We need a six-wheeled sidewalk delivery robot for fleets that take meals and groceries to the door. They run their own depots, so their people do the repairs: whatever wears or gets knocked has to come off with hand tools. We'd build about 100 a year. It's a mid-priced machine, so spend on what keeps it running.

It carries 20 kg in a 60 litre bay at up to 8 km/h, runs eight hours on a charge and turns on the spot. Keep it under 1 m long and 800 mm wide, and aim for 70 kg empty. It meets 60 mm kerbs and 15% ramps fully loaded, in rain, from -15 °C to summer sun. If the power dies it must stop within 2 m from full speed on the level and stay put on that ramp, yet our people must still be able to push it away. The bay unlocks and opens itself for the customer within 5 seconds and mustn't hurt a hand. One person swaps the battery on the street while the computer stays up. People will grab it, so allow 200 N at the top of the highest sensor. Drivers need to see some part of it 1.1 m up, and people in front should be able to read its mood.

The autonomy kit is fixed: a lidar 100 mm across and 109 mm high that wants a clear view all round, a long-focus camera looking ahead, five fisheye cameras, two radars, nine ultrasonic sensors and a computer of 160 x 200 x 62 mm. We're a small machine builder with no laminating room, and any tooling has to pay for itself within a few hundred robots.

# The design

**What the pavement asks**

Loaded, the robot weighs 90 kg, or 883 N. An even share is 147 N a wheel. The worst steady case is half the robot on one wheel: 441 N.

A 15% ramp pulls back with 131 N, and rolling drag adds about 13 N. On 205 mm tyres that is 144 x 0.1025 / 6 = 2.5 N m a wheel. Turning on the spot is harder. With friction of 0.8 the four end wheels scrub sideways with 118 N each, 300 mm from the middle, which makes 141 N m. Six wheels at a half-track of 318 mm must each push 74 N, or about 7.6 N m.

**Turning without steering**

Steered end wheels would scrub less, but they add four pivots and actuators, and a 205 mm tyre swung about its middle takes width from the pan beside it. I run the two sides at different speeds instead and accept the tyre wear.

Each wheel has a gearless outer-rotor motor of 5 N m rated and 18 N m peak. Ramps stay within the rating; turns draw briefly on the peak. At 207 rpm the tyre does 8 km/h. A geared motor would be smaller, but gears add noise and wear to six wheels.

**Six wheels that stay down**

With all axles rigid, front wheels standing on a 60 mm kerb would lift the middle pair 30 mm clear. So the middle and rear wheels share a rocking leaf on each side, and each front wheel has its own sprung arm. The bogie pivots 120 mm behind the middle wheel and 180 mm ahead of the rear one. The middle wheel, which scrubs least, therefore takes 60% of the bogie's load.

Arms and bogies are 50 x 4 mm hardened spring steel, laser-cut. With 441 N on the rear wheel alone, 154 mm from its clamp, the leaf sees 68 N m / 133 mm³ = 510 MPa, and about 270 MPa in twist when the tyre also scrubs sideways with 353 N. A blow that doubles the upward load comes near its elastic limit, so this needs a drop test. Seven thin leaves spring each front arm. Rubber buffers come before hard stops at 20 degrees.

**The wheel as one sealed unit**

The hub is both rim and motor housing. Hub and cover are turned from 6061, with magnet and bearing seats cut in one chucking. The fixed 42CrMo4 axle is 16 mm where it is clamped, with an 8 mm bore for the motor's lead. At the flat, 42 mm inboard of the tyre's middle, 441 N upward and 353 N sideways at the ground give 54.7 N m / 333 mm³ = 164 MPa. The two 6203 bearings stand on either side of the tyre's middle.

A spring-applied brake of 3.2 N m sits inside each wheel. Six give 19.2 N m, or 187 N at the ground, against the ramp's 131. From 8 km/h there are 222 J to lose; brakes and drag together, 200 N, take 1.1 m. A key switch in the tail has a PUSH position that lifts the brakes from either battery.

**Bay above, battery below**

The battery could drop in through the bay, but then every change means unloading the cargo. A pack under the floor means kneeling in the wet. It slides out of the tail instead, between rails under the bay, behind a keyed lock that latches by itself. Its case is a sawn 6063 extrusion with two printed caps.

At a mean 140 W, eight hours need 1,120 Wh; 36 V x 32 Ah gives 1,152. A backup of 63 Wh carries about 60 W of computer and sensors for roughly an hour.

The bay holds about 54 litres below its rim and 11 more in the lid. Two 25 x 10 mm bars carry the floor across the rails. With all 200 N of cargo on one bar's end, 101 mm outside its screw, it sees 20.2 N m / 325 mm³ = 62 MPa.

**A lid that opens itself**

The lid hinges at the front, so the customer reaches in from the tail or sides. I estimate it at 3.7 kg, with its weight about 284 mm behind the hinge: 10 N m. A gas spring would open it, but could not close it. A worm gearmotor of 18 N m turns a 40 mm crank, linked to an equal lever on the lid. Crank and link never line up between 0 and 90 degrees. At 24 degrees a second it opens in 3.8 s.

It closes on a third of its torque, so the tail edge presses with (10 + 6) / 0.577 = 28 N. On a hand 100 mm behind the hinge it would be 160 N. Switching edges under the lid and along its front seam close at 10 N and make it back off. Only the last 3 mm get full torque, to press the seal.

**A shell that leaves its tools**

The body tucks in by about 29 mm at its lower edge, so a one-piece shell would lock on its mould. Split into nose, cowl, sides, tail and lid, each piece comes off cheap forming tooling, and a scraped panel can be changed alone, though the light strip glued along a side panel's top has to be peeled off first. They are ASA, 3 mm thick, painted. ASA grows more than the aluminium behind it, by up to 1.3 mm, so 9 x 6 mm slots let the panel screws move 2 mm each way.

The frame is laser-cut and bent 5052, with a riveted core. The side and rear frames take the knocks, and rivets there would have to be drilled out, so ten M5 screws in clinched nuts hold them. With the liner out, all ten are reached from the bay. Intricate low-volume covers are sintered nylon. Only tyres and hub covers, at 600 a year, get closed moulds.

**Seeing and being seen**

The lidar stands on a post of its own inside the turret, so the printed covers don't set its aim. Radars sit in the ends of the crossbar. A flag on the right side reaches 1,222 mm. Two 8 x 8 LED eyes shine through one smoked pane.

**Boards, leads and heat**

The drivers, power board, fuses and backup sit on a tray that drops out of the sealed pan after 14 screws. Motor leads leave the hollow axles and loop to sealed plugs on the pan. Split glands pass the looms through the deck, with slack for lowering the tray and drawing the nose off.

If a full pack refuses charge on a descent, resistors take the energy. I estimate that the tray can take 400 W for a minute; then the robot must slow.

**Building and mending it**

The pan gets its nuts, sockets and sensors first. Wheels are built on the bench, clamped to their arms and pinned to the pan. The finished frame goes on, and the tray comes up from below. Panels, liner, the shelf with the lidar, lid, nose, cowl and turret covers follow, and the battery comes last. With the lid open, four screws free the liner, which uncovers the panel screws and the nuts of the tail lamps. Glued lamps would have to be cut out of their panel.

**Check against the brief**

- Bay and load: met, about 65 litres with the lid shut, and 20 kg, at 62 MPa in a floor bar that yields at about 240.
- Speed: met, 8 km/h at the motors' 207 rpm.
- Turning on the spot: to be tested for heat. At 100 kg loaded it needs about 8.4 N m a wheel, over the motors' rating but under their peak.
- Eight hours: missed in the cold. The sum gives 8.2 hours, with no real reserve for cold or an ageing pack. The pack's case is full, so it needs a longer and heavier one with more cells, sized by a run at -15 °C with an aged pack; the battery socket and the rear loom gland must move to make room.
- Size: met, 903 mm of 1,000 over lens and stop button, 708 mm of 800 over the hub covers.
- Mass: missed. I estimate about 80 kg with the brakes, so the wheel loads above rise by 11%, and the leaf's 510 MPa to 567. A doubled blow may then reach its elastic limit, so the drop test must be run at the final loaded weight, and the leaf made thicker if it takes a set. Can the buyer accept 80 kg, and a heavier pack on top?
- Ramp: met. Even at 100 kg loaded it needs 146 N of the brakes' 187 to stand, and 2.7 N m of the motors' rated 5 to climb.
- Dead-power stop: 1.1 m by calculation, about 1.2 m at the higher mass; to be tested with the brakes' delay.
- Pushing by hand: met, against about 15 N on the level, only while a pack has charge and the power and driver boards work. Otherwise missed: it must be towed by its eyes against about 200 N. Before release it needs a way to lift the brakes without its packs or boards, which sets them again when let go.
- Kerb of 60 mm: to be tested. The heavily loaded middle pair has least to spare on wet stone. If it slips, the bogie's pivot must move aft to unload it.
- Lid: time met, 0.1 s for the bolt and 3.8 s for the lid, of 5; its force on a hand to be tested, first near the hinge.
- Battery change: met by layout and by the backup's energy: 63 Wh / 60 W is about an hour.
- Grab of 200 N: 17 MPa in the lidar's post. Its two foot screws, 10 mm from the edge, take 56.8 N m / 10 mm / 2 = 2.8 kN each, so their tightening torque must be set to clamp harder than that; the shelf under it is to be tested.
- Autonomy kit: met, all of it is housed.
- Lidar's view: missed by a sliver. The 8 mm mast, 399 mm away, hides about 1 degree, and the open lid hides the rear while the robot stands. Can the buyer's software do without these views?
- Marker: met, 1,222 mm. The face can show its mood; if a trial in full sun finds it too faint, it needs brighter LEDs or a clearer pane.
- Rain, cold and sun: to be tested.
- Depot repair: partly missed. Panels, side and rear frames, tail lamps, wheels, boards and battery come off with hand tools; the frame's riveted core, the taped-in face pane and the glued-in fisheye cameras, radars, ultrasonic sensors and lamp lenses do not. Before release, screws and gaskets must replace that tape and glue; the clamps and bosses for them have to be worked out, and the seals need a rain test. The core stays open too: can the depots drill out and reset its rivets, or must screws replace them?
- Cost and tooling payback: not costed; parts and tools must be priced before any tool is ordered. No laminating room is needed: the glass-fibre mast is a bought tube.

The model doesn't have these changes yet: it still has the shorter pack, with its socket and loom gland in their old places, and the tape and glue, and it lacks a way to lift the brakes without packs or boards.

design.py (build123d, millimetres) builds the pieces and their assembly, and ends with product, the parts list, where each made piece names the folder of its shop programs. Its other words: bodies: what moves as one, the first standing still; joins: how the copies of a body hold; joints: a tree, each at 0 in the pose drawn; after: joints that move first; flexible: thin and springy; stops: copies that meet at the end of a range; loops: pins that close a linkage; rolls: how it runs on the floor; springs: their two ends; cables: drawn only; order: each copy with the way it comes from, and how far; show: about six seconds of the product at work; set: formed after fitting; comes_out: pulls right out; along: threaded on before the wire is fixed; bends: pressed aside as the other moves; in_place: wound, tied or threaded where it sits; carries: the load of its use; yearly: how many are made in a year; spec: the ratings, loads, sizes and flows of such a product; aside: pushed off its place meanwhile; drives: what moves each axis; tools: tool points with their payload. Part 1 of 5:

FILE: design.py
"""Six-wheeled sidewalk delivery robot. The nose points to -y, the robot's left is +x, the middle axle lies at y = 0.
Shell and frame pieces share the robot's origin; pieces that repeat have their own."""

import functools
import math

from build123d import *


# Running gear
TRACK, WHEEL_PITCH = 636, 300
TYRE_D, TYRE_W, TYRE_EDGE_D, TYRE_SHOULDER_R = 205, 62, 180, 15
TREAD_COUNT, TREAD_W, TREAD_DEPTH, TREAD_SLANT = 28, 2.4, 1.2, 28
TREAD_FLOOR = ((100.9, 8), (98.7, 17), (93.8, 27), (85, 35))
AXLE_Z = TYRE_D / 2
AXLE_YS = (-WHEEL_PITCH, 0, WHEEL_PITCH)
SIDES, HANDS = (-1, 1), ("right", "left")

# Motor wheel: z runs outboard from the middle of the tyre
RIM_D, TYRE_BORE, RIM_IN, RIM_OUT, WEB_IN = 158, 155, -25, 24, 18  # the tyre is stretched on by 2 %, and slips at about 45 N m
BARB_D, BARB_Z, BARB_LAND, BARB_RAMP = 161, 6, 2, 6
MAGNET_RING_D, MAGNET_BORE, MAGNET_IN, MAGNET_OUT, POLES = 140, 126, -12, 14, 20
HUB_ROOM_D, BOSS_D, BOSS_OUT, SNAP_D, SNAP_OUT, RELIEF_D, RELIEF_Z = 134, 48, 33, 46.6, 29, 32, 31
BEARING_BORE, BEARING_D, BEARING_W, BEARING_SPLIT = 17, 40, 12, 24.4  # 6203
BEARING_SEAT_D, JOURNAL_D, END_FLOAT = BEARING_D - 0.02, BEARING_BORE - 0.01, 0.2  # N7 for the rings that turn, g6 for those that stand
SEAL_D, SEAL_W = 30, 7  # DIN 3760, 17 x 30 x 7
COVER_D, COVER_T, COVER_BOSS_IN, COVER_BOSS_OUT = 166, 4, -33, -13
SPIGOT_D, SPIGOT_OUT, COVER_POCKET = 139.95, -17, (BOSS_D, 128)
ORING_D, ORING_CORD, ORING_Z, ORING_GROOVE = 137, 2, -21, 2.8
COVER_PCD, COVER_SCREW_COUNT = 149, 6
STATOR_D, STATOR_BORE, STATOR_IN, STATOR_OUT, SLOTS, COIL_END = 125, 82, -11, 13, 18, 4
CARRIER_IN, CARRIER_OUT, CARRIER_BORE, CARRIER_HOLE_D, CARRIER_PCD = -6, 7, 20, 19, 51
BRAKE_D, BRAKE_BORE, BRAKE_L, BRAKE_PCD, BRAKE_SCREW_COUNT = 76, 50, 18, 68, 3  # six give 19 N m, which hold 90 kg on 21 % and stop it from 8 km/h in 1.1 m
DISC_D, DISC_IN, DISC_T, BOSS_FLATS = 62, -21, 3, 45
CARRIER_D, CARRIER_LIP_D, CARRIER_LIP_IN, CARRIER_RECESS_D = STATOR_BORE - 0.06, 86, -13, BRAKE_D + 0.1
AXLE_D, AXLE_IN, AXLE_STEP, AXLE_FLAT, AXLE_BORE, AXLE_COLLAR_D, AXLE_SEAT_D = 16, -93, -34, 6.5, 8, 24, 20.04
LEAD_SLOT_IN, LEAD_SLOT_OUT, AXLE_BORE_END, CARRIER_HOLES, CARRIER_CHAMFER = -8, 16, 2, 6, 0.6
AXLE_LIP, LEAF_NOTCH = 3.5, (4, 12)  # the flat ends at a lip, which hooks behind the leaf
LEAD_D, LEAD_BEND_R, LEAD_Z, LEAD_SLOT_FLOOR = 5, 20, 13, 1.5
KEY_W, KEY_L, KEY_SEAT, KEYWAY_TO = 5, 12, 7, 12.3  # DIN 6885 A 5 x 5 x 12
CAP_D, CAP_FACE_D, CAP_OUT, CAP_WALL, SKIRT_D, SKIRT_OUT = 124, 102, 36, 2, 114, 27.5
FINGER_COUNT, FINGER_W, PRY_NOTCH = 6, 7, (2, 8)

# Suspension
LEAF_X, LEAF_W, LEAF_T = 250, 50, 4
LEAF_Z = AXLE_Z + AXLE_FLAT
LEAF_TOP = LEAF_Z + LEAF_T
FRONT_PIVOT_Y, BOGIE_Y, PIVOT_Z, ANCHOR_Y = -180, 120, 140, -68
PACK_COUNT, PACK_T, PACK_KNEE, PACK_END, PACK_TIP_W = 7, 0.8, 30, 133, 10  # the front spring: 5.8 N m at ride height, 28 at the buffer; its tips swing clear of the bogie and the anchor
PACK_DROOP, PACK_FREE_DROOP = 1, 4  # degrees down, toward the roller under it: as it sits, and when free
PACK_Z, ROLLER_D, ROLLER_L = LEAF_Z - PACK_COUNT * PACK_T, 16, 24.5
SEAT_IN, SEAT_OUT, SEAT_L, SEAT_BOTTOM, SEAT_TOP = -25, 32, 52, -23, 5.5
AXLE_BOLTS, SADDLE_BOLTS, NUT_PLATE_T, HEAD_BORE = (28, 28), (24, 36), 8, (14, 5)  # axle screws at 20 N m: 160 MPa in the seat, 370 in the nut plate
SPRING_CAP_LOW, SPRING_CAP_HIGH, SPRING_CAP_RIDGE = 27.5, 60, 24
SADDLE_W, SADDLE_PAD, SADDLE_WING, SADDLE_WING_Z, SADDLE_R, SPRING_PLATE_T = 42, 52, 54, 6, 18, 5
PIN_D, PIN_PLAY, PIN_HEAD_D, PIN_HEAD_T, PIN_FLATS, PIN_THREAD, PIN_THREAD_L, PIN_NECK_D, PIN_NECK_L = 20, 0.04, 28, 4, 24, 12, 27, 9.4, 4
BUSH_D, BUSH_L, BUSH_FLANGE_D, BUSH_FLANGE_T = 23, 16.5, 30, 1.5
HANGER_OUT, HANGER_L, HANGER_GAP, HANGER_EYE_R = 34, 96, 45.4, 17
BRIDGE_UNDER, BRIDGE_TOP, PEAK_Z, PEAK_FOOT, PEAK_LEAN = 41, 55, 96, 7, 30
BUFFER_Y, BUFFER_D, BUFFER_L, BUFFER_WAY = 35, 25, 25, 33
BOGIE_SPRING_L = BRIDGE_UNDER - SADDLE_WING_Z  # rubber springs that centre each bogie with 1.7 N m a degree
HANGER_BOLT_Y, HANGER_BOLT_Z, BACKING_T, BACKING_ZS = 34, 28, 6, (-22, 54)
ANCHOR_BAR, ANCHOR_ZS, ANCHOR_BOLT_ZS = (30, 20), (-9, 64), (33, 53)
SWING, WING_KNEE = 20, 44  # the front saddles meet their buffers at 13 degrees; at 20 a wing's sloped tip lies flat on the hanger's ledges
LEDGE_Z = WING_KNEE * math.sin(math.radians(SWING)) + SADDLE_WING_Z * math.cos(math.radians(SWING))

HALF, NOSE_Y, TAIL_Y, HEM_Z, ROOF_Z, WALL, GAP = 280, -450, 430, 200, 615, 3, 2
BOW_R, CORNER_R, ROOF_R, TUCK_R, TUCK_Z, SLOPE_Y, SLOPE_R = 1100, 80, 56, 76, 184, -100, 900
SEAM_Y, TOP_SEAM_Y, TAIL_SEAM_X, BAND_Z, LID_Z = -160, -284, 209, 527, 540
NOSE_DRAFT, LID_DRAFT, RAMP, BOND, FACE_BOND = 2.6, 2.6, 40, 0.1, 0.4
NOSE_LAND = 1  # trimmed off the drafted sides, for a flat that the nose lies on while it is routed
INSERT_Z, INSERT_FOOT_Y, SHOULDER_X, SHOULDER_Z = 437, -220, 248, 576
SCALLOP_YS, SCALLOP_Z, SCALLOP_DEPTH = (-96, 330), 274, 6
DECK_WELL_W, DECK_WELL_Y, DECK_WELL_Z = 396, -212, 597
FACE_W, FACE_H, FACE_Z, FACE_R, FACE_GAP, FACE_LAP = 432, 214, 389, 32, 3, 14
PIXEL_GAP, PIXEL_PITCH, EYE_X, EYE_Z, EYE_ROWS = 1.2, 10, 70, 356, (8, 8, 6, 6, 4, 4, 2, 2)
EYE_CELLS, EYE_Y, EYE_WINDOW, FILM_T = len(EYE_ROWS), -440.5, 92, 0.3
FACE_CAMERA_Z, FACE_SONAR_X, FACE_SONAR_Z, SONAR_BEZEL_D = 473, 177, 313, 46
CAMERA_BOSS, CAMERA_BOSS_R, CAMERA_BOSS_PROUD, BEZEL_LAP = (32, 27), 8, 1.5, 2
PINHOLE_X, PINHOLE_Y, PINHOLE_Z, PINHOLE_D = 197, -430.5, 377, 3
FACE_FRAME_Y, FACE_PANE_Y, FACE_CAMERA_Y, FACE_SONAR_Y, FACE_BOARD_Y, FACE_BOARD = -416.5, -426, -446.5, -427, -426.5, (250, 104)
LAMP_SLOT = ((-184, 281), (-206, 243), (-388, 243), (-388, 281))
LAMP_BOARD, LAMP_X, LAMP_Y, LAMP_Z, LAMP_HOLES = (140, 26), 258, -285, 262, 128
FLUTE_COUNT, FLUTE_PITCH, FLUTE = 7, 4, (1.2, 0.6)
SIDE_CAMERA_X, SIDE_CAMERA_Y, SIDE_CAMERA_Z = 272, -189, 512
CAMERA_BODY, CAMERA_R, CAMERA_DEEP, LENS_D, LENS_L, SONAR_D, SONAR_L = 22, 4, 12, 14, 7, 18, 18
RADAR, RADAR_R, SENSOR_PLUG_L, NEST_WALL, NEST_PLAY = (38, 38, 12), 6, 5, 1.5, 0.2
TAIL_LAMP, TAIL_LAMP_X, TAIL_LAMP_Z, TAIL_SONAR_X, TAIL_SONAR_Z = (74, 22), 85, 440, 115, 325
TAIL_LAMP_FLANGE, TAIL_LAMP_STUD_X, TAIL_LAMP_STUD_L = (98, 30), 43, 10
STOP_X, STOP_Z, STOP_D, KEY_SWITCH_D, KEY_SWITCH_L = 178, 274, 16, 19, 40
PANEL_BOSS_D, PANEL_BOSS_L, PANEL_POCKET, FOOT_TURN, FOOT_Y = 25, 10, 1, 7.5, -398
PANEL_STANDOFF, PANEL_SLOT = PANEL_BOSS_L - PANEL_POCKET, (9, 6)  # the slots let a panel grow 1.3 mm more than the frame

# Turret and flag
LIDAR_Y, LIDAR_D, LIDAR_Z, LIDAR_CAP_Z, LIDAR_TOP, LIDAR_PCD = -337, 100, 715, 812, 824, 76
HOOD_W, HOOD_L, HOOD_Y, HOOD_R, HOOD_TOP, PRINT_WALL = 130, 166, -327, 56, 740, 2.5
HOOD_EDGE = ((-296, 678), (-343, 663), (-378, 622), (-395, 591), (-414, 579))
NECK_W, NECK_L, NECK_Y, NECK_R, NECK_TOP, NECK_BLEND, NECK_FOOT_X = 114, 138, -329, 52, 703, 20, 47
BAR_Y, BAR_Z, BAR_R, BAR_HALF, POD_END, POD_DISC_D = -258, 635, 41, 120, 160, 52
APRON_Y, APRON_R, APRON_BLEND = -412, 34, 8
TELE_Z, TELE_MOUTH, TELE_THROAT, TELE_FLOOR_Y = 651, (50, 92), (24, 48), -391
TELE_LIP_W, TELE_LIP_PROUD = 4, 2
COLLAR_Z, COLLAR_CORD, COLLAR_GROOVE = 734, 3, (103.8, 4)  # the O-ring round the lidar
POST_W, POST_T, LIDAR_PLATE_T, PILLAR_D, PILLAR_X, PILLAR_Y = 50, 20, 6, 14, 135, -250
MAST_X, MAST_Y, MAST_D, MAST_BORE, MAST_Z, MAST_TOP = -297, -70, 8, 5, 520, 1068
FLAG_BASE_Z, FLAG_BASE_D, FLAG_BASE_T, FLAG_BASE_FLAT, FLAG_T = 480, 62, 30, 28, 15
FLAG_STEM = ((9, 20), (10, 31), (12, 52), (12, 72), (10, 92), (7, 95), (7, 105), (5.5, 107), (5.5, 124))
FLAG_OUTLINE = ((-16, 1038), (8, 1038), (56, 1082), (56, 1222), (26, 1222), (-16, 1186))

# Frame
THICK, THIN, BEND_R = 3, 2, {3: 4, 2: 2, PACK_T: 4}
RIVET_HOLE = 5  # drilled after bending, from the faces that the frame's jig holds
PAN_HALF, PAN_Z, PAN_YS, PAN_RAKE, PAN_END_L, PAN_FLANGE_L = 205, 110, (-270, 315), 50, 113, 680
DECK_Z, DECK_INSET = 205, 35
TOW_EYE_X, TOW_EYE_UP, TOW_EYE_THREAD_L = 160, 35, 13  # up the rear rake from its bend
HATCH, TRAY_LAP, TRAY_SCREW_LAP, RIVET_NUT_D, RIVET_NUT_HEAD = (336, 535), 21, 13, 6.9, 1
TRAY_GASKET = (6, 1.5)  # the rivet nuts' heads stop its squeeze at a third
TRAY_Z = PAN_Z - RIVET_NUT_HEAD - THICK
BULKHEAD_Y, BULKHEAD_HALF, BULKHEAD_TOP = -163, 270, 560
WEB_X, WEB_FRONT, WEB_LEG, SHELF_Z, SHELF_T, SHELF_HALF, SHELF_WING_Y = 100, -385, 20, 540, 5, 268, -264
HINGE_TAB_W, HINGE_TAB_L = 40, 51
FRAME_X, FRAME_Y, FRAME_Z, FRAME_CHAMFER = HALF - WALL - PANEL_STANDOFF, TAIL_Y - WALL - PANEL_STANDOFF, 295, 34
RAIL_X, RAIL_YS, RAIL_TOP, RAIL_LEG, RAIL_HOLE_X, RAIL_RIVET_PITCH = 114, (-120, 392), 275, 24, 129, 115
BEARER_YS, BEARER = (6, 266), (460, 25, 10)
BAY_HALF, BAY_YS, BAY_R, BAY_DRAFT, RIM_INSET, RIM_FRONT = 260, (-65, 385), 40, 2.6, 7, -80  # the liner lifts straight out, 5 clear of the open lid
BAY_Z = RAIL_TOP + BEARER[2]
CORE_T, SEAL_SECTION, LINING_INSET = 20, (9, 11.5), WALL + 0.2  # the seal is squeezed 1.5: 12 N m let the bolt shoot, and 24 shut the lid fully
GUTTER_Z, GUTTER_W, GUTTER_WALLS, GUTTER_HALVES = 466, 88, (28, 14), (236, 262)
ROOF_FOAM, APRON_FOAM, TURRET_GASKET, TURRET_LIFT, SPLASH_STRIP, SPLASH_Y, SPLASH_INSET = 2.7, 1.5, (4, 1.5), 1, (20, 176, 3), -258, 27

# Lid gear
HINGE_Y, HINGE_Z, HINGE_X, HINGE_PIN, LID_BUSH_D, LID_OPEN = -147, 602, 170, 8, 10, 90  # close under the front seam, whose throat stays between 1 and 4.5 across the roof
HINGE_POST_W, HINGE_EYE_R, KNUCKLE_W, KNUCKLE_H, KNUCKLE_BELLY, KNUCKLE_HEEL = 22.5, 7.5, 14, 13, 23, 26
HINGE_SCREW_HOLE = 8  # the lid can be set 1 mm each way
LID_STOP, LID_STOP_ARM, LID_STOP_D, LID_STOP_L, LID_STOP_OUT = LID_OPEN + 1, 20, 8, 30, 10  # at this angle each knuckle's heel meets a pin in its post
HINGE_BAR, HINGE_BAR_Y, HINGE_BAR_R, HINGE_BOLT_YS = (440, 66, 4), -64, 8, (-82, -46)
HINGE_TAPE = 2  # in 40 K the skin shears it by 0.6 at the bar's ends
HINGE_BAR_Z = ROOF_Z - WALL - HINGE_TAPE - HINGE_BAR[2]
RIB, RIB_X, RIB_YS, RIB_SCREW_YS = 14, 135, (-95, 205), (-5, 95, 195)  # the clutch's 30 N m give 95 MPa in one rib, and 150 N at its outer screws
CRANK_Y, CRANK_Z, CRANK_R, CRANK_X, CRANK_SHAFT, LINK_T = -230, 506, 40, 103, 12, 8
CRANK_KEYWAY = (4, 7.8)  # DIN 6885, 4 x 4
BOLT_D, BOLT_HOLE, BOLT_THROW, STRIKER_Y, STRIKER_Z, STRIKER_W, STRIKER_T = 5, 7, 8, 406, 510, 16, 5
STRIKER_SLOT = 10  # the lid grows 1.3 mm more than the frame in 40 K
PINCH_STRIP, PINCH_Y = (5, 2), -136
COWL_END, LID_FRONT = SEAM_Y - GAP / 2 - PINCH_STRIP[1], SEAM_Y + 3

# Battery and electrics
BATTERY_HALF, BATTERY_YS, BATTERY_Z, BATTERY_TOP = 110, (70, 398), 207, 269
SLEEVE_YS, SLEEVE_WALL, REBATE, PORT_X, PORT_ZS = (86, 386), 2.5, (8, 12), 104, (213, 251)  # the rebates keep the pack from going in upside down
CAP_GASKET, CAP_GAP, CAP_GRIP, CAP_SPIGOT, LEAD_IN, LEAD_IN_ANGLE = 3, 2.2, 8, 4, 4, 20
NOSE_SPIGOT = 26  # it stiffens the pack's nose, which bows by 0.1 of the gasket's squeeze of 0.8
STOP_PAD, STOP_PAD_X = (20, 45, 10), 90  # the pair gives 2 kN/mm, and stops the pack from 8 km/h in 4 mm
BATTERY_STOP_T, BATTERY_STOP_ZS, BATTERY_STOP_WINDOW, BATTERY_STOP_SCREW_ZS = 10, (208, 274), (150, 30), (221, 239, 257)
BATTERY_STOP_Y = BATTERY_YS[0] - STOP_PAD[2]
LATCH_Y, LATCH_Z, LATCH_D, LATCH_HOLE, LATCH_DEPTH, LATCH_BITE, LATCH_BEVEL = 364, 249, 8, 9, 5.5, 4, 33
OUT_STOP, BARREL_X, BARREL_D = 200, 134, 17
CELL_BLOCK, CELL_Y, PLUG, PLUG_Z, PLUG_FLANGE_T, PLUG_NOSE = (194, 262, 52), 246, (40, 16), 236, 8, 13
SOCKET_Y, SOCKET_FLANGE_T, MOUNT, MOUNT_X = 27, 4.5, 15, 34
TOP_GUIDE, TOP_GUIDE_YS, TOP_GUIDE_RAMP, TOP_GUIDE_SCREW_YS = (10, 12), (72, 400), 30, (82, 182, 282, 382)
GUIDE_T = RAIL_X - BATTERY_HALF - 1
BOARD, BOARD_T, BOARD_EDGE, STANDOFF_L, DRIVER_YS, POWER_Y = (200, 100), 1.6, 5, 8, (-190, 30, 235), -80
GAP_PAD, GAP_PAD_X, GAP_PAD_SCREWS = (26, 30, 6), 45, 42  # under each bridge, squeezed to 5 between two screws
BUCK_PAD_X, BUCK_PAD_Y, BUCK_PAD_PITCH, BUCK_SCREW_PITCH = -68, -7, 27, 17  # two more lie under the power board's 12 V converters
BACKUP, BACKUP_Y, BACKUP_PAD, STRAP_ROOM, SWITCHGEAR_X, FUSE_BLOCK_Y = (150, 40, 40), 133, (40, 20, 3), 2, 140, 10
RESISTOR, RESISTOR_X = (60, 66, 26), -134
COMPUTER, COMPUTER_Z, RADIO, RADIO_Z, BOX_Y = (160, 200, 62), 360, (110, 90, 32), 300, -280
OUTLET_YS, OUTLET_Z, OUTLET_D, PLUG_LEAD_X, PLUG_LEAD_L, SPEAKER_Y = (-250, 50, 250), 170, 16, 12, 18, -388
FRONT_LOOM_Y, REAR_LOOM_Y, SHELF_SLOT_Y, TELE_LEAD_Y, LIDAR_LEAD_Y, SIGNAL_Z, TAIL_LOOM_Y = -300, -20, -304, -360, -309, 495, 398
LOOM_HOLES, LOOM_HOLE_D, TELE_HOLE_D = ((0, FRONT_LOOM_Y), (0, REAR_LOOM_Y)), 50, 14
GLAND_BORE, GLAND_HEAD, GLAND_THREAD = 42, 8, 12
VENT_AT, VENT_D, VENT_FLATS, VENT_HEAD, VENT_THREAD, VENT_NUT_T = (-70, 10), 12, 17, 6, 10, 5  # the sealed pan breathes under the liner, out of the rain
DRIVER_PORTS = {"supply": (0, 40), "right motor": (-88, 0), "left motor": (88, 0), "right Hall": (-72, -34), "left Hall": (72, -34), "bus in": (-11, -43), "bus out": (11, -43), "resistor": (-78, 40)}
POWER_PORTS = {"battery": (-78, 41), "backup": (-56, 41), "lights": (-8, 42), "lock": (18, 42), "stop": (40, 42), "coil": (58, 42), "pinch": (78, 42),
               "computer": (-50, -42), "face": (-18, -42), "lid": (18, -42), "drivers": (52, -42), "pack": (76, -42), "key": (90, -20)}
POWER_PROP_XS = (-2, -24)  # a standoff in each row of plugs
FACE_PORT_Z, FACE_LAMP_PORT_X, BOARD_HOLE, BOARD_R = 346, 22, 3.2, 3

PITCHES = {3: 0.5, 4: 0.7, 5: 0.8, 6: 1, 8: 1.25, 12: 1.75}
CLEAR = {3: 3.4, 4: 4.5, 5: 5.5, 6: 6.6, 8: 9, 12: 12.5}
THREAD_DEPTH, SINK = {4: 10, 5: 12, 6: 15, 8: 15.5}, {4: 9, 6: 13.5}
SONAR_HOLE, STOP_HOLE, LENS_HOLE, FLAG_LEAD_D = SONAR_D + 0.2, STOP_D + 0.2, LENS_D + 0.2, 10
BOSS_POCKET_D, BARREL_HOLE, KEY_SWITCH_HOLE = PANEL_BOSS_D + 0.4, BARREL_D + 2, KEY_SWITCH_D + 0.5
CLINCH_HOLE, STANDOFF_HOLE, STUD_HOLE, INSERT_HOLE, DOWEL_D, DOWEL_DEPTH = 6.4, 4.2, 4, 6, 4, 12
X, Y, Z = Vector(1, 0, 0), Vector(0, 1, 0), Vector(0, 0, 1)
UP = (Align.CENTER, Align.CENTER, Align.MIN)
DOWN = (Align.CENTER, Align.CENTER, Align.MAX)
CUT, KEEP = Mode.SUBTRACT, Mode.INTERSECT


def tan(degrees):
    return math.tan(math.radians(degrees))


def seat(x, y, z, out):
    """The place of a screw, rivet or sensor whose head looks along out."""
    return Plane((x, y, z), x_dir=Y if abs(out.X) > 0.9 else X, z_dir=out).location


def grid(across, along):
    return [(i * across / 2, j * along / 2) for i in SIDES for j in SIDES]


def sided(side, x, y, z):
    """A place whose +x looks outboard."""
    return Location((side * x, y, z), (0, 0, 90 - 90 * side))


def behind(places, depth):
    """The far ends of fasteners, where their nuts sit."""
    return [place * Location((0, 0, -depth), (180, 0, 0)) for place in places]


# Places that repeat
WHEELS = [Plane((s * TRACK / 2, y, AXLE_Z), x_dir=Y * s, z_dir=X * s).location for s in SIDES for y in AXLE_YS]
STATIONS = [sided(s, LEAF_X, y, AXLE_Z) for s in SIDES for y in AXLE_YS]
PIVOTS = [sided(s, LEAF_X, y, PIVOT_Z) for s in SIDES for y in (FRONT_PIVOT_Y, BOGIE_Y)]
ROLLER_Z = PACK_Z - (ANCHOR_Y - FRONT_PIVOT_Y - PACK_KNEE - BEND_R[PACK_T] * tan(PACK_DROOP / 2)) * tan(PACK_DROOP) - ROLLER_D / 2 / math.cos(math.radians(PACK_DROOP))
ANCHORS = [sided(s, PAN_HALF, ANCHOR_Y, ROLLER_Z) for s in SIDES]
HANGER_IN = PAN_HALF - LEAF_X
KEY_Z = (CARRIER_IN + CARRIER_OUT) / 2
BEARING_ZS = (COVER_BOSS_OUT - BEARING_W, WEB_IN)
COVER_SCREWS = [Rot(0, 0, 360 * k / COVER_SCREW_COUNT) * seat(COVER_PCD / 2, 0, RIM_IN - COVER_T, -Z) for k in range(COVER_SCREW_COUNT)]
BRAKE_SCREWS = [Rot(0, 0, 90 + 360 * k / BRAKE_SCREW_COUNT) * seat(BRAKE_PCD / 2, 0, CARRIER_OUT, Z) for k in range(BRAKE_SCREW_COUNT)]
BRAKE_HOLES = [screw * Pos(0, 0, CARRIER_IN - CARRIER_OUT) for screw in BRAKE_SCREWS]
AXLE_SCREWS = [seat(x, y, SEAT_BOTTOM + HEAD_BORE[1], -Z) for x, y in grid(*AXLE_BOLTS)]
AXLE_GRIP = LEAF_TOP - AXLE_Z - SEAT_BOTTOM - HEAD_BORE[1]
SADDLE_SCREWS = [seat(x, y, LEAF_Z - SPRING_PLATE_T - PIVOT_Z, -Z) for x, y in grid(*SADDLE_BOLTS)]
HANGER_SCREWS = [seat(HANGER_IN - THICK - BACKING_T, s * HANGER_BOLT_Y, HANGER_BOLT_Z, -X) for s in SIDES]
BUFFER_SEATS = [seat(0, s * BUFFER_Y, BRIDGE_UNDER, -Z) for s in SIDES]
PIN_NUT = seat(HANGER_IN - THICK - BACKING_T, 0, 0, -X)
ANCHOR_SCREWS = [seat(-THICK, 0, z, -X) for z in ANCHOR_BOLT_ZS]
ROLLER_PIN = seat(ANCHOR_BAR[0], 0, 0, X)
CLAMPS = [pivot * Pos(0, 0, 0 if k % 2 else PACK_Z - LEAF_Z) for k, pivot in enumerate(PIVOTS)]
OUTLETS = [Plane((s * PAN_HALF, y, OUTLET_Z), x_dir=Y * (axle_y - y), z_dir=X * s).location for s in SIDES for y, axle_y in zip(OUTLET_YS, AXLE_YS)]
HATCH_Y = sum(PAN_YS) / 2
TRAY_SCREWS = [seat(x, HATCH_Y + y, TRAY_Z, -Z) for x, y in (*((s * (HATCH[0] / 2 + TRAY_SCREW_LAP), 125 * k) for s in SIDES for k in range(-2, 3)), *grid(130, HATCH[1] + 2 * TRAY_SCREW_LAP))]
PAN_KNEES = [Location((0, y, PAN_Z), (0, 0, turn)) for y, turn in zip(PAN_YS, (180, 0))]
PAN_ENDS = [knee * Pos(0, 0, THICK + BEND_R[THICK]) * Rot(PAN_RAKE, 0, 0) * Pos(0, 0, -THICK - BEND_R[THICK]) for knee in PAN_KNEES]
PAN_SONARS = [end * seat(s * 110, 80, 0, -Z) for end in PAN_ENDS for s in SIDES]
TOW_EYES = [PAN_ENDS[1] * seat(s * TOW_EYE_X, TOW_EYE_UP, 0, -Z) * Rot(0, 0, 90) for s in SIDES]
BOARD_HOLES = grid(BOARD[0] - 2 * BOARD_EDGE, BOARD[1] - 2 * BOARD_EDGE)
DRIVER_HOLES = BOARD_HOLES + grid(2 * GAP_PAD_X, GAP_PAD_SCREWS)
POWER_HOLES = BOARD_HOLES + [(x, s * (BOARD[1] / 2 - BOARD_EDGE)) for s, x in zip(SIDES, POWER_PROP_XS)] + [(BUCK_PAD_X + x, BUCK_PAD_Y + y) for x, y in grid(GAP_PAD_SCREWS, BUCK_SCREW_PITCH)]
GAP_PADS = [*(Pos(s * GAP_PAD_X, y, TRAY_Z + THICK) for y in DRIVER_YS for s in SIDES),
            *(Location((BUCK_PAD_X, POWER_Y + BUCK_PAD_Y + s * BUCK_PAD_PITCH / 2, TRAY_Z + THICK), (0, 0, 90)) for s in SIDES)]
STANDOFFS = [Pos(x, y + v, TRAY_Z) for y in (*DRIVER_YS, POWER_Y) for x, v in (POWER_HOLES if y == POWER_Y else DRIVER_HOLES)]
STRAP_STUDS = [Pos(x, BACKUP_Y + y, TRAY_Z) for x, y in grid(24, 78)]
STRAP_NUTS = [place * Pos(0, 0, THICK + THIN) for place in STRAP_STUDS]
CONTACTOR, MAIN_FUSE, FUSE_BLOCK, *RESISTORS = SWITCHGEAR = [
    Pos(x, y, TRAY_Z + THICK) for x, y in ((SWITCHGEAR_X, POWER_Y), (-SWITCHGEAR_X, POWER_Y), (SWITCHGEAR_X, FUSE_BLOCK_Y), *((RESISTOR_X, y) for y in DRIVER_YS))]
SWITCHGEAR_HOLES = [seat(0, s * 28, 0, -Z) for s in SIDES]
SWITCHGEAR_SCREWS = [place * hole * Pos(0, 0, THICK) for place in SWITCHGEAR for hole in SWITCHGEAR_HOLES]
DECK_SCREWS = [seat(s * 222, y, DECK_Z, Z) for s in SIDES for y in (-290, -110, 50, 190, 340)]
RAIL_MID = sum(RAIL_YS) / 2
RAIL_RIVETS = [seat(s * RAIL_HOLE_X, RAIL_MID + k * RAIL_RIVET_PITCH, DECK_Z - THICK, -Z) for s in SIDES for k in range(-2, 3)]
SOCKET_RIVETS = [seat(s * 25, SOCKET_Y + 16, DECK_Z - THICK, -Z) for s in SIDES]
BULKHEAD_RIVETS = [seat(x, BULKHEAD_Y + 18, DECK_Z - THICK, -Z) for x in (-180, -60, 60, 180)]
WEB_HOLE_X = WEB_X - 16
WEB_FOOT_RIVETS = [seat(s * WEB_HOLE_X, y, DECK_Z - THICK, -Z) for s in SIDES for y in (-320, -215)]
DECK_RIVETS = RAIL_RIVETS + SOCKET_RIVETS
WEB_BACK_RIVETS = [seat(s * WEB_HOLE_X, BULKHEAD_Y, 260, Y) for s in SIDES]
GUTTER_RIVETS = [seat(s * WEB_HOLE_X, BULKHEAD_Y + THIN, GUTTER_Z + 20, Y) for s in SIDES]
SHELF_RIVETS = [seat(s * WEB_HOLE_X, y, SHELF_Z, Z) for s in SIDES for y in (-365, -310, -240, -212, -186)]
FRAME_SCREWS = [seat(s * (FRAME_X - 17), BULKHEAD_Y + THIN, z, Y) for s in SIDES for z in (FRAME_Z + 30, BAND_Z - 30)]
CORNER_SCREWS = [seat(s * 214, FRAME_Y - 2 * THIN, z, -Y) for s in SIDES for z in (FRAME_Z + 30, BAND_Z - 30)]
RAIL_SCREWS = [seat(s * RAIL_HOLE_X, RAIL_YS[1] - 12, RAIL_TOP + THIN, Z) for s in SIDES]
PANEL_ZS = (FRAME_Z + 20, BAND_Z - 20)
SIDE_SCREWS = [seat(s * (FRAME_X - THIN), y, z, -X * s) for s in SIDES for y in (-125, 105, 330) for z in PANEL_ZS]
REAR_SCREWS = [seat(s * 172, FRAME_Y - THIN, z, -Y) for s in SIDES for z in PANEL_ZS]
BOSS_SEATS = [place * Pos(0, 0, -THIN - PANEL_BOSS_L) for place in SIDE_SCREWS + REAR_SCREWS]
LINER_SCREWS = [seat(s * RAIL_HOLE_X, y, BAY_Z + WALL, Z) for s in SIDES for y in BEARER_YS]
FEET = [Pos(0, NOSE_Y + BOW_R) * Rot(0, 0, s * FOOT_TURN) * Pos(0, -NOSE_Y - BOW_R) for s in SIDES]
FOOT_SCREW = seat(0, FOOT_Y, DECK_Z - THICK, -Z)
NOSE_SCREWS = [*(foot * FOOT_SCREW for foot in FEET), *(seat(s * 258, -222, SHELF_Z, Z) for s in SIDES)]
FLAG_SCREWS = [seat(THIN - FRAME_X, MAST_Y + s * 17, FLAG_BASE_Z, X) for s in SIDES]
FLAG_LEAD = seat(THIN - FRAME_X, MAST_Y, FLAG_BASE_Z, X)
POST_SCREWS = [seat(s * 16, LIDAR_Y, SHELF_Z - SHELF_T, -Z) for s in SIDES]
POST_DOWELS = [seat(s * 6, LIDAR_Y, SHELF_Z - SHELF_T, -Z) for s in SIDES]
PLATE_SCREWS = [seat(s * 16, LIDAR_Y, LIDAR_Z, Z) for s in SIDES]
LIDAR_HOLES = [Rot(0, 0, 45 + 90 * k) * seat(LIDAR_PCD / 2, 0, 0, -Z) for k in range(4)]
LIDAR_SCREWS = [Pos(0, LIDAR_Y, LIDAR_Z - LIDAR_PLATE_T) * hole for hole in LIDAR_HOLES]
TELE = seat(0, LIDAR_Y - POST_T / 2, TELE_Z, -Y)
TELE_HOLES = [seat(s * 10, 0, 0, -Z) for s in SIDES]
TELE_SCREWS = [TELE * hole * Pos(0, 0, POST_T) for hole in TELE_HOLES]
PILLAR_SCREWS = [seat(s * PILLAR_X, PILLAR_Y, SHELF_Z - SHELF_T, -Z) for s in SIDES]
PILLAR_L = DECK_WELL_Z - WALL - SHELF_Z
TURRET_SCREWS = [seat(s * PILLAR_X, PILLAR_Y, DECK_WELL_Z + 4, Z) for s in SIDES]
POD_SCREWS = [seat(s * (BAR_HALF + 7), BAR_Y + BAR_R, 623, Y) for s in SIDES]
HOOD_SCREWS = [seat(s * 24, NECK_Y + NECK_L / 2 + PRINT_WALL, 697, Y) for s in SIDES]
HINGE_POST_SCREWS = [seat(0, y, SHELF_Z - SHELF_T - THICK - HINGE_Z, -Z) for y in (-62, -42)]
HINGE_POSTS = [Pos(s * HINGE_X, HINGE_Y, HINGE_Z) for s in SIDES]
HINGE_SCREWS = [post * screw for post in HINGE_POSTS for screw in HINGE_POST_SCREWS]
LID_STOP_AT = (Rot(LID_STOP, 0, 0) * Pos(0, -LID_STOP_ARM, HINGE_BAR_Z - KNUCKLE_H - HINGE_Z - LID_STOP_D / 2)).position
LID_STOP_PINS = [post * Pos(LID_STOP_AT) * seat(-s * (HINGE_POST_W / 2 + LID_STOP_OUT), 0, 0, X * s) for s, post in zip(SIDES, HINGE_POSTS)]
KNUCKLE_X = HINGE_X - 12.5 - KNUCKLE_W / 2
KNUCKLES = [Pos(x, HINGE_Y, HINGE_Z) for x in (-KNUCKLE_X, KNUCKLE_X, CRANK_X + KNUCKLE_W / 2)]
KNUCKLE_SCREWS = [seat(0, y - HINGE_Y, HINGE_BAR_Z + HINGE_BAR[2] - HINGE_Z, Z) for y in HINGE_BOLT_YS]
RIBS = [Pos(s * RIB_X, 0, HINGE_BAR_Z - RIB) for s in SIDES]
RIB_SCREWS = [seat(0, y, RIB + HINGE_BAR[2], Z) for y in HINGE_BOLT_YS]
RIB_HOLES = [seat(0, y, 0, -Z) for y in RIB_SCREW_YS]
HINGE_BAR_SCREWS = [place * screw for places, screws in ((KNUCKLES, KNUCKLE_SCREWS), (RIBS, RIB_SCREWS)) for place in places for screw in screws]
LINING_SCREWS = [rib * hole * Pos(0, 0, WALL) for rib in RIBS for hole in RIB_HOLES]
LID_MOTOR = seat(WEB_X - THICK, CRANK_Y, CRANK_Z, X)
LID_MOTOR_HOLES = [seat(x, y - 28, 0, Z) for x, y in grid(52, 72)]
LINK_X = CRANK_X + KNUCKLE_W
LINK_L = math.hypot(HINGE_Y - CRANK_Y, HINGE_Z - CRANK_Z)
LINK = Plane((LINK_X + 1.3, CRANK_Y, CRANK_Z - CRANK_R), x_dir=(0, HINGE_Y - CRANK_Y, HINGE_Z - CRANK_Z), z_dir=X).location
CRANK_SET_SCREW = seat(0, 14, KNUCKLE_W / 2, Y)
BOLT_Z = FRAME_Y - THIN - STRIKER_Y
LID_LOCK = Plane((8, FRAME_Y - THIN, STRIKER_Z), x_dir=X, z_dir=-Y).location
LOCK_HOLES = [seat(30 + s * 14, s * 8, 0, -Z) for s in SIDES]
LATCH = Pos(RAIL_X + THIN, LATCH_Y, LATCH_Z)
LATCH_HOLES = [seat(0, s * 14, -6, -X) for s in SIDES]
LATCH_POCKETS = [seat(BATTERY_HALF, y, LATCH_Z, X) for y in (LATCH_Y, LATCH_Y - OUT_STOP)]
KEYHOLE = seat(BARREL_X, TAIL_Y, LATCH_Z, Y)
LOCK_SCREWS = [place * hole * Pos(0, 0, THIN) for place, pattern in ((LID_LOCK, LOCK_HOLES), (LATCH, LATCH_HOLES)) for hole in pattern]
TOP_GUIDES = [Pos(s * (RAIL_X - TOP_GUIDE[0] / 2), 0, BATTERY_TOP - REBATE[1] + 1 + TOP_GUIDE[1] / 2) for s in SIDES]
TOP_GUIDE_SCREWS = [guide * seat(s * (TOP_GUIDE[0] / 2 + THIN), y, 0, X * s) for s, guide in zip(SIDES, TOP_GUIDES) for y in TOP_GUIDE_SCREW_YS]
SOCKET_AT, PLUG_AT = seat(0, SOCKET_Y + MOUNT, PLUG_Z, Y), seat(0, BATTERY_YS[0], PLUG_Z, -Y)
MOUNTS = [seat(s * MOUNT_X, SOCKET_Y, PLUG_Z, Y) for s in SIDES]
BATTERY_STOP_SCREWS = [seat(s * (RAIL_X + THIN), BATTERY_STOP_Y - BATTERY_STOP_T / 2, z, X * s) for s in SIDES for z in BATTERY_STOP_SCREW_ZS]
STOP_PADS = [seat(s * STOP_PAD_X, BATTERY_STOP_Y, PLUG_Z, Y) for s in SIDES]
PLUG_HOLES = [seat(s * 28, 0, 0, -Z) for s in SIDES]
PLUG_SCREWS = [PLUG_AT * hole * Pos(0, 0, WALL) for hole in PLUG_HOLES]
GLANDS = [Pos(x, y, DECK_Z) for x, y in LOOM_HOLES]
VENT = Pos(*VENT_AT, DECK_Z)
SPLASH_STRIPS = [Location((s * (HALF - SPLASH_INSET - SPLASH_STRIP[0] / 2 + (SPLASH_Y - SEAM_Y) * tan(NOSE_DRAFT)), SPLASH_Y, DECK_Z), (0, 0, -s * NOSE_DRAFT)) for s in SIDES]
STRIKER_SCREWS = [seat(s * 22, STRIKER_Y, LID_Z - STRIKER_T, -Z) for s in SIDES]
COMPUTER_AT, RADIO_AT = seat(-WEB_X, BOX_Y, COMPUTER_Z, -X), seat(WEB_X, BOX_Y, RADIO_Z, X)
COMPUTER_HOLES = [seat(x, y, 0, -Z) for x, y in grid(COMPUTER[0] - 24, COMPUTER[1] - 24)]
RADIO_HOLES = [seat(s * 45, 0, 0, -Z) for s in SIDES]
BATTERY_SCREWS = [seat(s * PORT_X, y + end * CAP_GRIP, z, Y * end) for end, y in zip(SIDES, SLEEVE_YS) for s in SIDES for z in PORT_ZS]
FACE_BOARD_AT = seat(0, FACE_BOARD_Y, EYE_Z + 3.5 * PIXEL_PITCH, -Y)
FACE_BOARD_HOLES = grid(FACE_BOARD[0] - 2 * BOARD_EDGE, FACE_BOARD[1] - 2 * BOARD_EDGE)
FACE_BOARD_SCREWS = [FACE_BOARD_AT * seat(x, y, 0, -Z) for x, y in FACE_BOARD_HOLES]
CELL_STEPS = [(k - (EYE_CELLS - 1) / 2) * PIXEL_PITCH for k in range(EYE_CELLS)]
EYES = [seat(s * EYE_X, EYE_Y, FACE_BOARD_AT.position.Z, -Y) for s in SIDES]
PINHOLE = seat(PINHOLE_X, PINHOLE_Y, PINHOLE_Z, -Y)
LAMP_BOARDS = [seat(s * LAMP_X, LAMP_Y, LAMP_Z, X * s) for s in SIDES]
LAMP_BOARD_HOLES = [(s * LAMP_HOLES / 2, 0) for s in SIDES]
LAMP_SCREWS = [board * seat(x, y, 0, -Z) for board in LAMP_BOARDS for x, y in LAMP_BOARD_HOLES]
FACE_CAMERA = seat(0, FACE_CAMERA_Y, FACE_CAMERA_Z, -Y)
SIDE_CAMERAS = [seat(s * SIDE_CAMERA_X, SIDE_CAMERA_Y, SIDE_CAMERA_Z, X * s) for s in SIDES]
TAIL_CAMERA, HOOD_CAMERA = seat(0, TAIL_Y - WALL + PANEL_POCKET, TAIL_LAMP_Z, Y), seat(0, HOOD_Y + HOOD_L / 2 - 5, 703, Y)
FACE_SONARS = [seat(s * FACE_SONAR_X, FACE_SONAR_Y, FACE_SONAR_Z, -Y) for s in SIDES]
TAIL_SONARS = [seat(k * TAIL_SONAR_X, TAIL_Y + BOND, TAIL_SONAR_Z, Y) for k in (-1, 0, 1)]
TAIL_LAMPS = [seat(s * TAIL_LAMP_X, TAIL_Y + BOND, TAIL_LAMP_Z, Y) for s in SIDES]
TAIL_LAMP_STUDS = [seat(s * TAIL_LAMP_STUD_X, 0, 0, Z) for s in SIDES]
TAIL_LAMP_HOLES = [lamp * stud_at for lamp in TAIL_LAMPS for stud_at in TAIL_LAMP_STUDS]
KEY_SWITCH, STOP_BUTTON = (seat(s * STOP_X, TAIL_Y + BOND, STOP_Z, Y) for s in SIDES)


# Features that many pieces share


def block(xs, ys, zs, mode=Mode.ADD):
    with Locations((min(xs), min(ys), min(zs))):
        Box(*(abs(b - a) for a, b in (xs, ys, zs)), align=Align.MIN, mode=mode)


def disc(d, z0, z1, mode=Mode.ADD):
    with Locations((0, 0, z0)):
        Cylinder(d / 2, z1 - z0, align=UP, mode=mode)


def holes(places, d, depth=8, start=0, mode=CUT):
    with Locations(*(place * Pos(0, 0, -start) for place in places)):
        Cylinder(d / 2, depth, align=DOWN, mode=mode)


def slots(places):
    """For the screws that hold a panel: they run along each place's x."""
    with BuildSketch(*places) as sketch:
        SlotOverall(*PANEL_SLOT)
    extrude(sketch.sketch, amount=-THICK, mode=CUT)


def tap_drill(d):
    return round(d - PITCHES[d] + 0.001, 1)


def tapped(places, d, start=0):
    """Blind threads, drilled three pitches deeper than they are tapped."""
    holes(places, d, THREAD_DEPTH[d], start)
    holes(places, tap_drill(d), THREAD_DEPTH[d] + 3 * PITCHES[d], start)


def outline(*corners):
    """A face through corners (u, v), or (u, v, radius) where they are rounded."""
    if sum(a[0] * b[1] - b[0] * a[1] for a, b in zip(corners, corners[1:] + corners[:1])) < 0:
        corners = corners[::-1]
    with BuildSketch() as sketch:
        Polygon(*(c[:2] for c in corners), align=None)
        for u, v, radius in (c for c in corners if len(c) == 3):
            fillet(sketch.vertices().sort_by_distance((u, v, 0))[0], radius)
    return sketch.sketch


def symmetric(*half):
    return outline(*half, *((-c[0], *c[1:]) for c in half[::-1] if c[0]))


def rounded(us, vs, radius):
    return outline((us[0], vs[0], radius), (us[1], vs[0], radius), (us[1], vs[1], radius), (us[0], vs[1], radius))


def centred(u, v, width, height, radius):
    return rounded((u - width / 2, u + width / 2), (v - height / 2, v + height / 2), radius)


def grown(face, amount):
    with BuildSketch() as sketch:
        add(face)
        offset(amount=amount)
    return sketch.sketch


def prism(face, plane, start, end, mode=Mode.ADD):
    extrude(plane.offset(start) * face, amount=end - start, dir=plane.z_dir, mode=mode)


def turned(*profile, mode=Mode.ADD):
    """Revolves a profile of (diameter, z) about z."""
    revolve(Plane.XZ * outline(*((d / 2, *rest) for d, *rest in profile)), Axis.Z, mode=mode)


def nest_outline(size, radius):
    return centred(0, 0, size + 2 * NEST_PLAY, size + 2 * NEST_PLAY, radius)


def nest(place, size, radius, depth=3):
    """A rim that centres and clocks a square sensor, which lies behind the place."""
    prism(grown(nest_outline(size, radius), NEST_WALL), Plane(place), -depth, NEST_WALL)
    prism(nest_outline(size, radius), Plane(place), -depth, 0, CUT)


def edge(at, out, up):
    """A sheet's edge: the metal lies on the side up of at, and a flange leaves toward out."""
    return Plane(at, x_dir=out.cross(up), z_dir=up)


def flange(start, length, angle, t, leg):
    """Bends a flange on an edge, and gives the flange's free edge."""
    pivot = t + BEND_R[t] if angle > 0 else -BEND_R[t]
    section = start * (Plane.XZ * symmetric((length / 2, 0), (length / 2, t)))
    revolve(section, Axis(start.origin + start.z_dir * pivot, start.x_dir * angle), abs(angle))
    wall = Plane(start.location * Pos(0, 0, pivot) * Rot(angle, 0, 0) * Pos(0, 0, -pivot))
    if leg:
        prism(symmetric((length / 2, 0), (length / 2, leg)), wall, 0, t)
    return Plane(wall.location * Pos(0, leg))


# Motor wheel


def tyre_section():
    with BuildSketch() as sketch:
        with BuildLine():
            ThreePointArc((TYRE_EDGE_D / 2, -TYRE_W / 2), (TYRE_D / 2, 0), (TYRE_EDGE_D / 2, TYRE_W / 2))
            Polyline((TYRE_EDGE_D / 2, TYRE_W / 2), (40, TYRE_W / 2), (40, -TYRE_W / 2), (TYRE_EDGE_D / 2, -TYRE_W / 2))
        make_face()
        fillet(sketch.vertices().group_by(Axis.X)[-1], TYRE_SHOULDER_R)
    return Plane.XZ * sketch.sketch


def make_tyre():
    """It is levered on and off like a scooter's solid tyre; the rim's barb sinks into it, and keeps it from walking off."""
    groove = outline(*TREAD_FLOOR, (TYRE_D / 2 + 4, TREAD_FLOOR[-1][1]), (TYRE_D / 2 + 4, TREAD_FLOOR[0][1]))
    with BuildPart() as grooves:
        prism(groove, Plane.XZ.rotated((TREAD_SLANT, 0, 0)), -TREAD_W / 2, TREAD_W / 2)
        mirror(about=Plane.XY)
    with BuildPart() as tyre:
        revolve(tyre_section(), Axis.Z)
        turned((0, -40), (COVER_D + 1, -40), (COVER_D + 1, RIM_IN), (TYRE_BORE, RIM_IN), (TYRE_BORE, RIM_OUT), (SKIRT_D, RIM_OUT), (SKIRT_D, SKIRT_OUT),
               (CAP_D + 2, SKIRT_OUT), (CAP_D + 30, TYRE_W / 2 + 1), (0, TYRE_W / 2 + 1), mode=CUT)
        turned((TYRE_D - 2 * TREAD_DEPTH, -0.5), (TYRE_D + 2, -2), (TYRE_D + 2, 2), (TYRE_D - 2 * TREAD_DEPTH, 0.5), mode=CUT)
        with PolarLocations(0, TREAD_COUNT, start_angle=0):
            add(grooves.part, mode=CUT)
    return tyre.part


HUB_OUTSIDE = ((BOSS_D - 2, BOSS_OUT), (BOSS_D, BOSS_OUT - 2), (BOSS_D, RIM_OUT), (RIM_D - 2, RIM_OUT), (RIM_D, RIM_OUT - 1),
               (RIM_D, BARB_Z + BARB_LAND + BARB_RAMP), (BARB_D, BARB_Z + BARB_LAND))
HUB_RIM = ((RIM_D, RIM_IN), (RIM_D, BARB_Z), (BARB_D, BARB_Z))
HUB_INSIDE = ((MAGNET_RING_D + 1, RIM_IN), (MAGNET_RING_D, RIM_IN + 1.5), (MAGNET_RING_D, MAGNET_OUT), (HUB_ROOM_D, MAGNET_OUT), (HUB_ROOM_D, WEB_IN),
              (BEARING_D + 1, WEB_IN), (BEARING_SEAT_D, WEB_IN + 0.5), (BEARING_SEAT_D, WEB_IN + BEARING_W), (RELIEF_D, WEB_IN + BEARING_W))


def make_hub():
    with BuildPart() as hub:
        turned((0, BOSS_OUT), *HUB_OUTSIDE, *HUB_RIM[::-1], *HUB_INSIDE, (RELIEF_D, RELIEF_Z), (0, RELIEF_Z))
        turned((SNAP_D, RIM_OUT), (BOSS_D + 2, RIM_OUT), (BOSS_D + 2, SNAP_OUT), (SNAP_D, SNAP_OUT), mode=CUT)
        tapped(COVER_SCREWS, 4, COVER_T)
    return hub.part


COVER_INNER_SIDE = ((BOSS_D - 1, COVER_BOSS_OUT), (BOSS_D, COVER_BOSS_OUT - 0.5), (BOSS_D, SPIGOT_OUT), (SPIGOT_D - 1, SPIGOT_OUT), (SPIGOT_D, SPIGOT_OUT - 0.5),
                    (SPIGOT_D, RIM_IN), (COVER_D, RIM_IN))
COVER_OUTER_SIDE = ((BOSS_D - 2, COVER_BOSS_IN), (BOSS_D + 6, RIM_IN - COVER_T), (COVER_D - 1, RIM_IN - COVER_T), (COVER_D, RIM_IN - COVER_T + 0.5))
COVER_BORE = ((BEARING_D + 1, COVER_BOSS_OUT), (BEARING_SEAT_D, COVER_BOSS_OUT - 0.5), (BEARING_SEAT_D, BEARING_ZS[0]), (SEAL_D + 1, BEARING_ZS[0]), (SEAL_D, BEARING_ZS[0] - 0.5), (SEAL_D, COVER_BOSS_IN))

def make_motor_cover():
    with BuildPart() as cover:
        turned(*COVER_INNER_SIDE, *COVER_OUTER_SIDE[::-1], *COVER_BORE[::-1])
        turned(*((d, ORING_Z + s * ORING_GROOVE / 2) for d, s in ((ORING_D, -1), (RIM_D, -1), (RIM_D, 1), (ORING_D, 1))), mode=CUT)
        turned(*((d, RIM_IN) for d in COVER_POCKET), *((d, 0) for d in COVER_POCKET[::-1]), mode=CUT)
        for s in SIDES:
            block((s * BOSS_FLATS / 2, s * BOSS_D), (-BOSS_D / 2, BOSS_D / 2), (RIM_IN, COVER_BOSS_OUT), CUT)  # the flats drive the brake's disc
        holes(COVER_SCREWS, CLEAR[4], COVER_T)
    return cover.part


AXLE_OUT, AXLE_SHOULDER = WEB_IN + BEARING_W, WEB_IN - END_FLOAT
AXLE_OUTER_END = ((BEARING_BORE - 1.5, AXLE_OUT), (JOURNAL_D, AXLE_OUT - 1), (JOURNAL_D, AXLE_SHOULDER), (AXLE_SEAT_D - 0.6, AXLE_SHOULDER), (AXLE_SEAT_D, AXLE_SHOULDER - 1),
                  (AXLE_SEAT_D, CARRIER_IN), (AXLE_COLLAR_D, CARRIER_IN))
AXLE_INNER_END = ((AXLE_D - 1.5, AXLE_IN), (AXLE_D, AXLE_IN + 1), (AXLE_D, AXLE_STEP - 1.5), (JOURNAL_D, AXLE_STEP), (JOURNAL_D, COVER_BOSS_OUT), (AXLE_COLLAR_D, COVER_BOSS_OUT))
FLAT_END = AXLE_IN + LEAF_W + 1


def lead_slot():
    with BuildSketch() as sketch, Locations((0, (LEAD_SLOT_IN + LEAD_SLOT_OUT) / 2)):
        SlotOverall(LEAD_SLOT_OUT - LEAD_SLOT_IN, AXLE_BORE - 1, rotation=90)
    return sketch.sketch


def make_axle():
    with BuildPart() as axle:
        turned((0, AXLE_OUT), *AXLE_OUTER_END, *AXLE_INNER_END[::-1], (0, AXLE_IN))
        turned((0, AXLE_IN), (AXLE_BORE, AXLE_IN), (AXLE_BORE, AXLE_BORE_END - 1.5), (0, AXLE_BORE_END), mode=CUT)
        block((-AXLE_D, AXLE_D), (AXLE_FLAT, AXLE_D), (AXLE_IN + AXLE_LIP, FLAT_END), CUT)
        with BuildSketch(Plane.XZ.offset(-KEY_SEAT)):
            with Locations((0, KEY_Z)):
                SlotOverall(KEY_L, KEY_W, rotation=90)
        extrude(amount=-KEY_W, mode=CUT)
        prism(lead_slot(), Plane.XZ, -LEAD_SLOT_FLOOR, AXLE_D, CUT)
    return axle.part


def make_lead_potting():
    """It seals the hollow axle, grips the motor's lead and keeps it off the slot's edges."""
    with BuildPart() as potting:
        prism(lead_slot(), Plane.XZ, -LEAD_SLOT_FLOOR, AXLE_D)
        disc(AXLE_SEAT_D - 0.5, AXLE_IN, AXLE_OUT, KEEP)
        disc(AXLE_BORE, AXLE_IN, AXLE_BORE_END - 2)
        disc(LEAD_D + 0.2, AXLE_IN, LEAD_Z - LEAD_BEND_R + 1, CUT)
        with Locations(seat(0, -LEAD_BEND_R, LEAD_Z - LEAD_BEND_R, X)):
            Torus(LEAD_BEND_R, LEAD_D / 2, mode=CUT)
    return potting.part


CARRIER_RIM = ((CARRIER_D - 2 * CARRIER_CHAMFER, CARRIER_OUT), (CARRIER_D, CARRIER_OUT - CARRIER_CHAMFER), (CARRIER_D, STATOR_IN), (CARRIER_LIP_D, STATOR_IN))
CARRIER_INSIDE = ((CARRIER_RECESS_D + 1, CARRIER_LIP_IN), (CARRIER_RECESS_D, CARRIER_LIP_IN + 0.5), (CARRIER_RECESS_D, CARRIER_IN),
                  (CARRIER_BORE + 2 * CARRIER_CHAMFER, CARRIER_IN), (CARRIER_BORE, CARRIER_IN + CARRIER_CHAMFER))


def make_stator_carrier():
    with BuildPart() as carrier:
        turned(*CARRIER_RIM, (CARRIER_LIP_D, CARRIER_LIP_IN), *CARRIER_INSIDE, (CARRIER_BORE, CARRIER_OUT))
        block((-KEY_W / 2, KEY_W / 2), (0, KEYWAY_TO), (CARRIER_IN, CARRIER_OUT), CUT)
        with PolarLocations(CARRIER_PCD / 2, CARRIER_HOLES):
            Hole(CARRIER_HOLE_D / 2)
        holes(BRAKE_SCREWS, CLEAR[4], CARRIER_OUT - CARRIER_IN)
    return carrier.part


def make_wheel_brake():
    with BuildPart() as brake:
        disc(BRAKE_D, CARRIER_IN - BRAKE_L, CARRIER_IN)
        chamfer(brake.edges().filter_by(GeomType.CIRCLE), 0.6)
        disc(BRAKE_BORE, CARRIER_IN - BRAKE_L, CARRIER_IN, CUT)
        disc(DISC_D + 1, DISC_IN - 0.1, DISC_IN + DISC_T + 0.1, CUT)
        holes(BRAKE_HOLES, 4)
    return brake.part


def make_brake_disc():
    with BuildSketch() as bore:
        Circle(BOSS_D / 2 + 0.1)
        Rectangle(BOSS_FLATS + 0.1, DISC_D, mode=KEEP)
    with BuildPart() as rotor:
        disc(DISC_D, DISC_IN, DISC_IN + DISC_T)
        prism(bore.sketch, Plane.XY, DISC_IN, DISC_IN + DISC_T, CUT)
    return rotor.part


def make_hub_cover():
    """Its fingers snap on with about 50 N; a blade in the notch prises it off."""
    inner = CAP_OUT - CAP_WALL - 0.4
    with BuildPart() as fingers:
        with BuildSketch(Plane.XY.offset(inner)), PolarLocations(BOSS_D / 2, FINGER_COUNT):
            Rectangle(FINGER_W, FINGER_W)
        extrude(amount=SNAP_OUT - 4 - inner, taper=2)
        turned((BOSS_D + 2.4, inner), (BOSS_D + 2.2, SNAP_OUT - 3.5), (BOSS_D + 0.4, SNAP_OUT - 3.5), (BOSS_D - 1, SNAP_OUT - 1.5),
               (BOSS_D - 1, SNAP_OUT - 0.6), (BOSS_D + 0.2, SNAP_OUT), (BOSS_D + 0.1, inner), mode=KEEP)
    with BuildPart() as cover:
        turned((0, CAP_OUT - 0.5), (CAP_FACE_D - 6, CAP_OUT - 0.5), (CAP_FACE_D - 5, CAP_OUT), (CAP_FACE_D, CAP_OUT, 3), (CAP_D, SKIRT_OUT + 1), (CAP_D + 0.1, SKIRT_OUT), (CAP_D - 4.5, SKIRT_OUT),
               (CAP_FACE_D - 1, inner, 1), (0, inner))
        add(fingers.part)
        extrude(Plane.XY.offset(SKIRT_OUT) * centred(-CAP_D / 2, 0, 2 * PRY_NOTCH[0], PRY_NOTCH[1], 1), amount=4, taper=-3, mode=CUT)
    return cover.part


def make_stator():
    mid, stack = (STATOR_IN + STATOR_OUT) / 2, STATOR_OUT - STATOR_IN
    with BuildPart() as stator:
        disc(STATOR_D, STATOR_IN, STATOR_OUT)
        disc(STATOR_BORE, STATOR_IN, STATOR_OUT, CUT)
        with Locations((0, 0, mid)):
            with PolarLocations(STATOR_D / 2, SLOTS, start_angle=180 / SLOTS):
                Box(32, 2, stack, mode=CUT)
            with PolarLocations(STATOR_D / 2 - 9.5, SLOTS):
                Box(13, 13, stack + 2 * COIL_END)
    return stator.part


def make_magnet_ring():
    with BuildPart() as ring:
        disc(MAGNET_RING_D - 0.1, MAGNET_IN, MAGNET_OUT)
        chamfer(ring.edges().filter_by(GeomType.CIRCLE), 0.6)
        disc(MAGNET_BORE, MAGNET_IN, MAGNET_OUT, CUT)
        with PolarLocations(MAGNET_BORE / 2, POLES):
            Box(6, 2, TYRE_W, mode=CUT)
    return ring.part


def make_ring(bore, d, width, edge_break=0):
    """A bearing ring, washer or threaded insert, standing on z = 0."""
    with BuildPart() as ring:
        disc(d, 0, width)
        disc(bore, 0, width, CUT)
        if edge_break:
            chamfer(ring.edges().filter_by(GeomType.CIRCLE), edge_break)
    return ring.part


def make_shaft_seal():
    with BuildPart() as seal:
        turned((20, 0), (SEAL_D, 0), (SEAL_D, SEAL_W), (26.5, SEAL_W), (26.5, 2), (21.5, 2), (21.5, 6.5), (20, 6.5), (BEARING_BORE, 5), (20, 2))
    return seal.part


def make_o_ring(bore, cord):
    with BuildPart() as ring:
        Torus((bore + cord) / 2, cord / 2)
    return ring.part
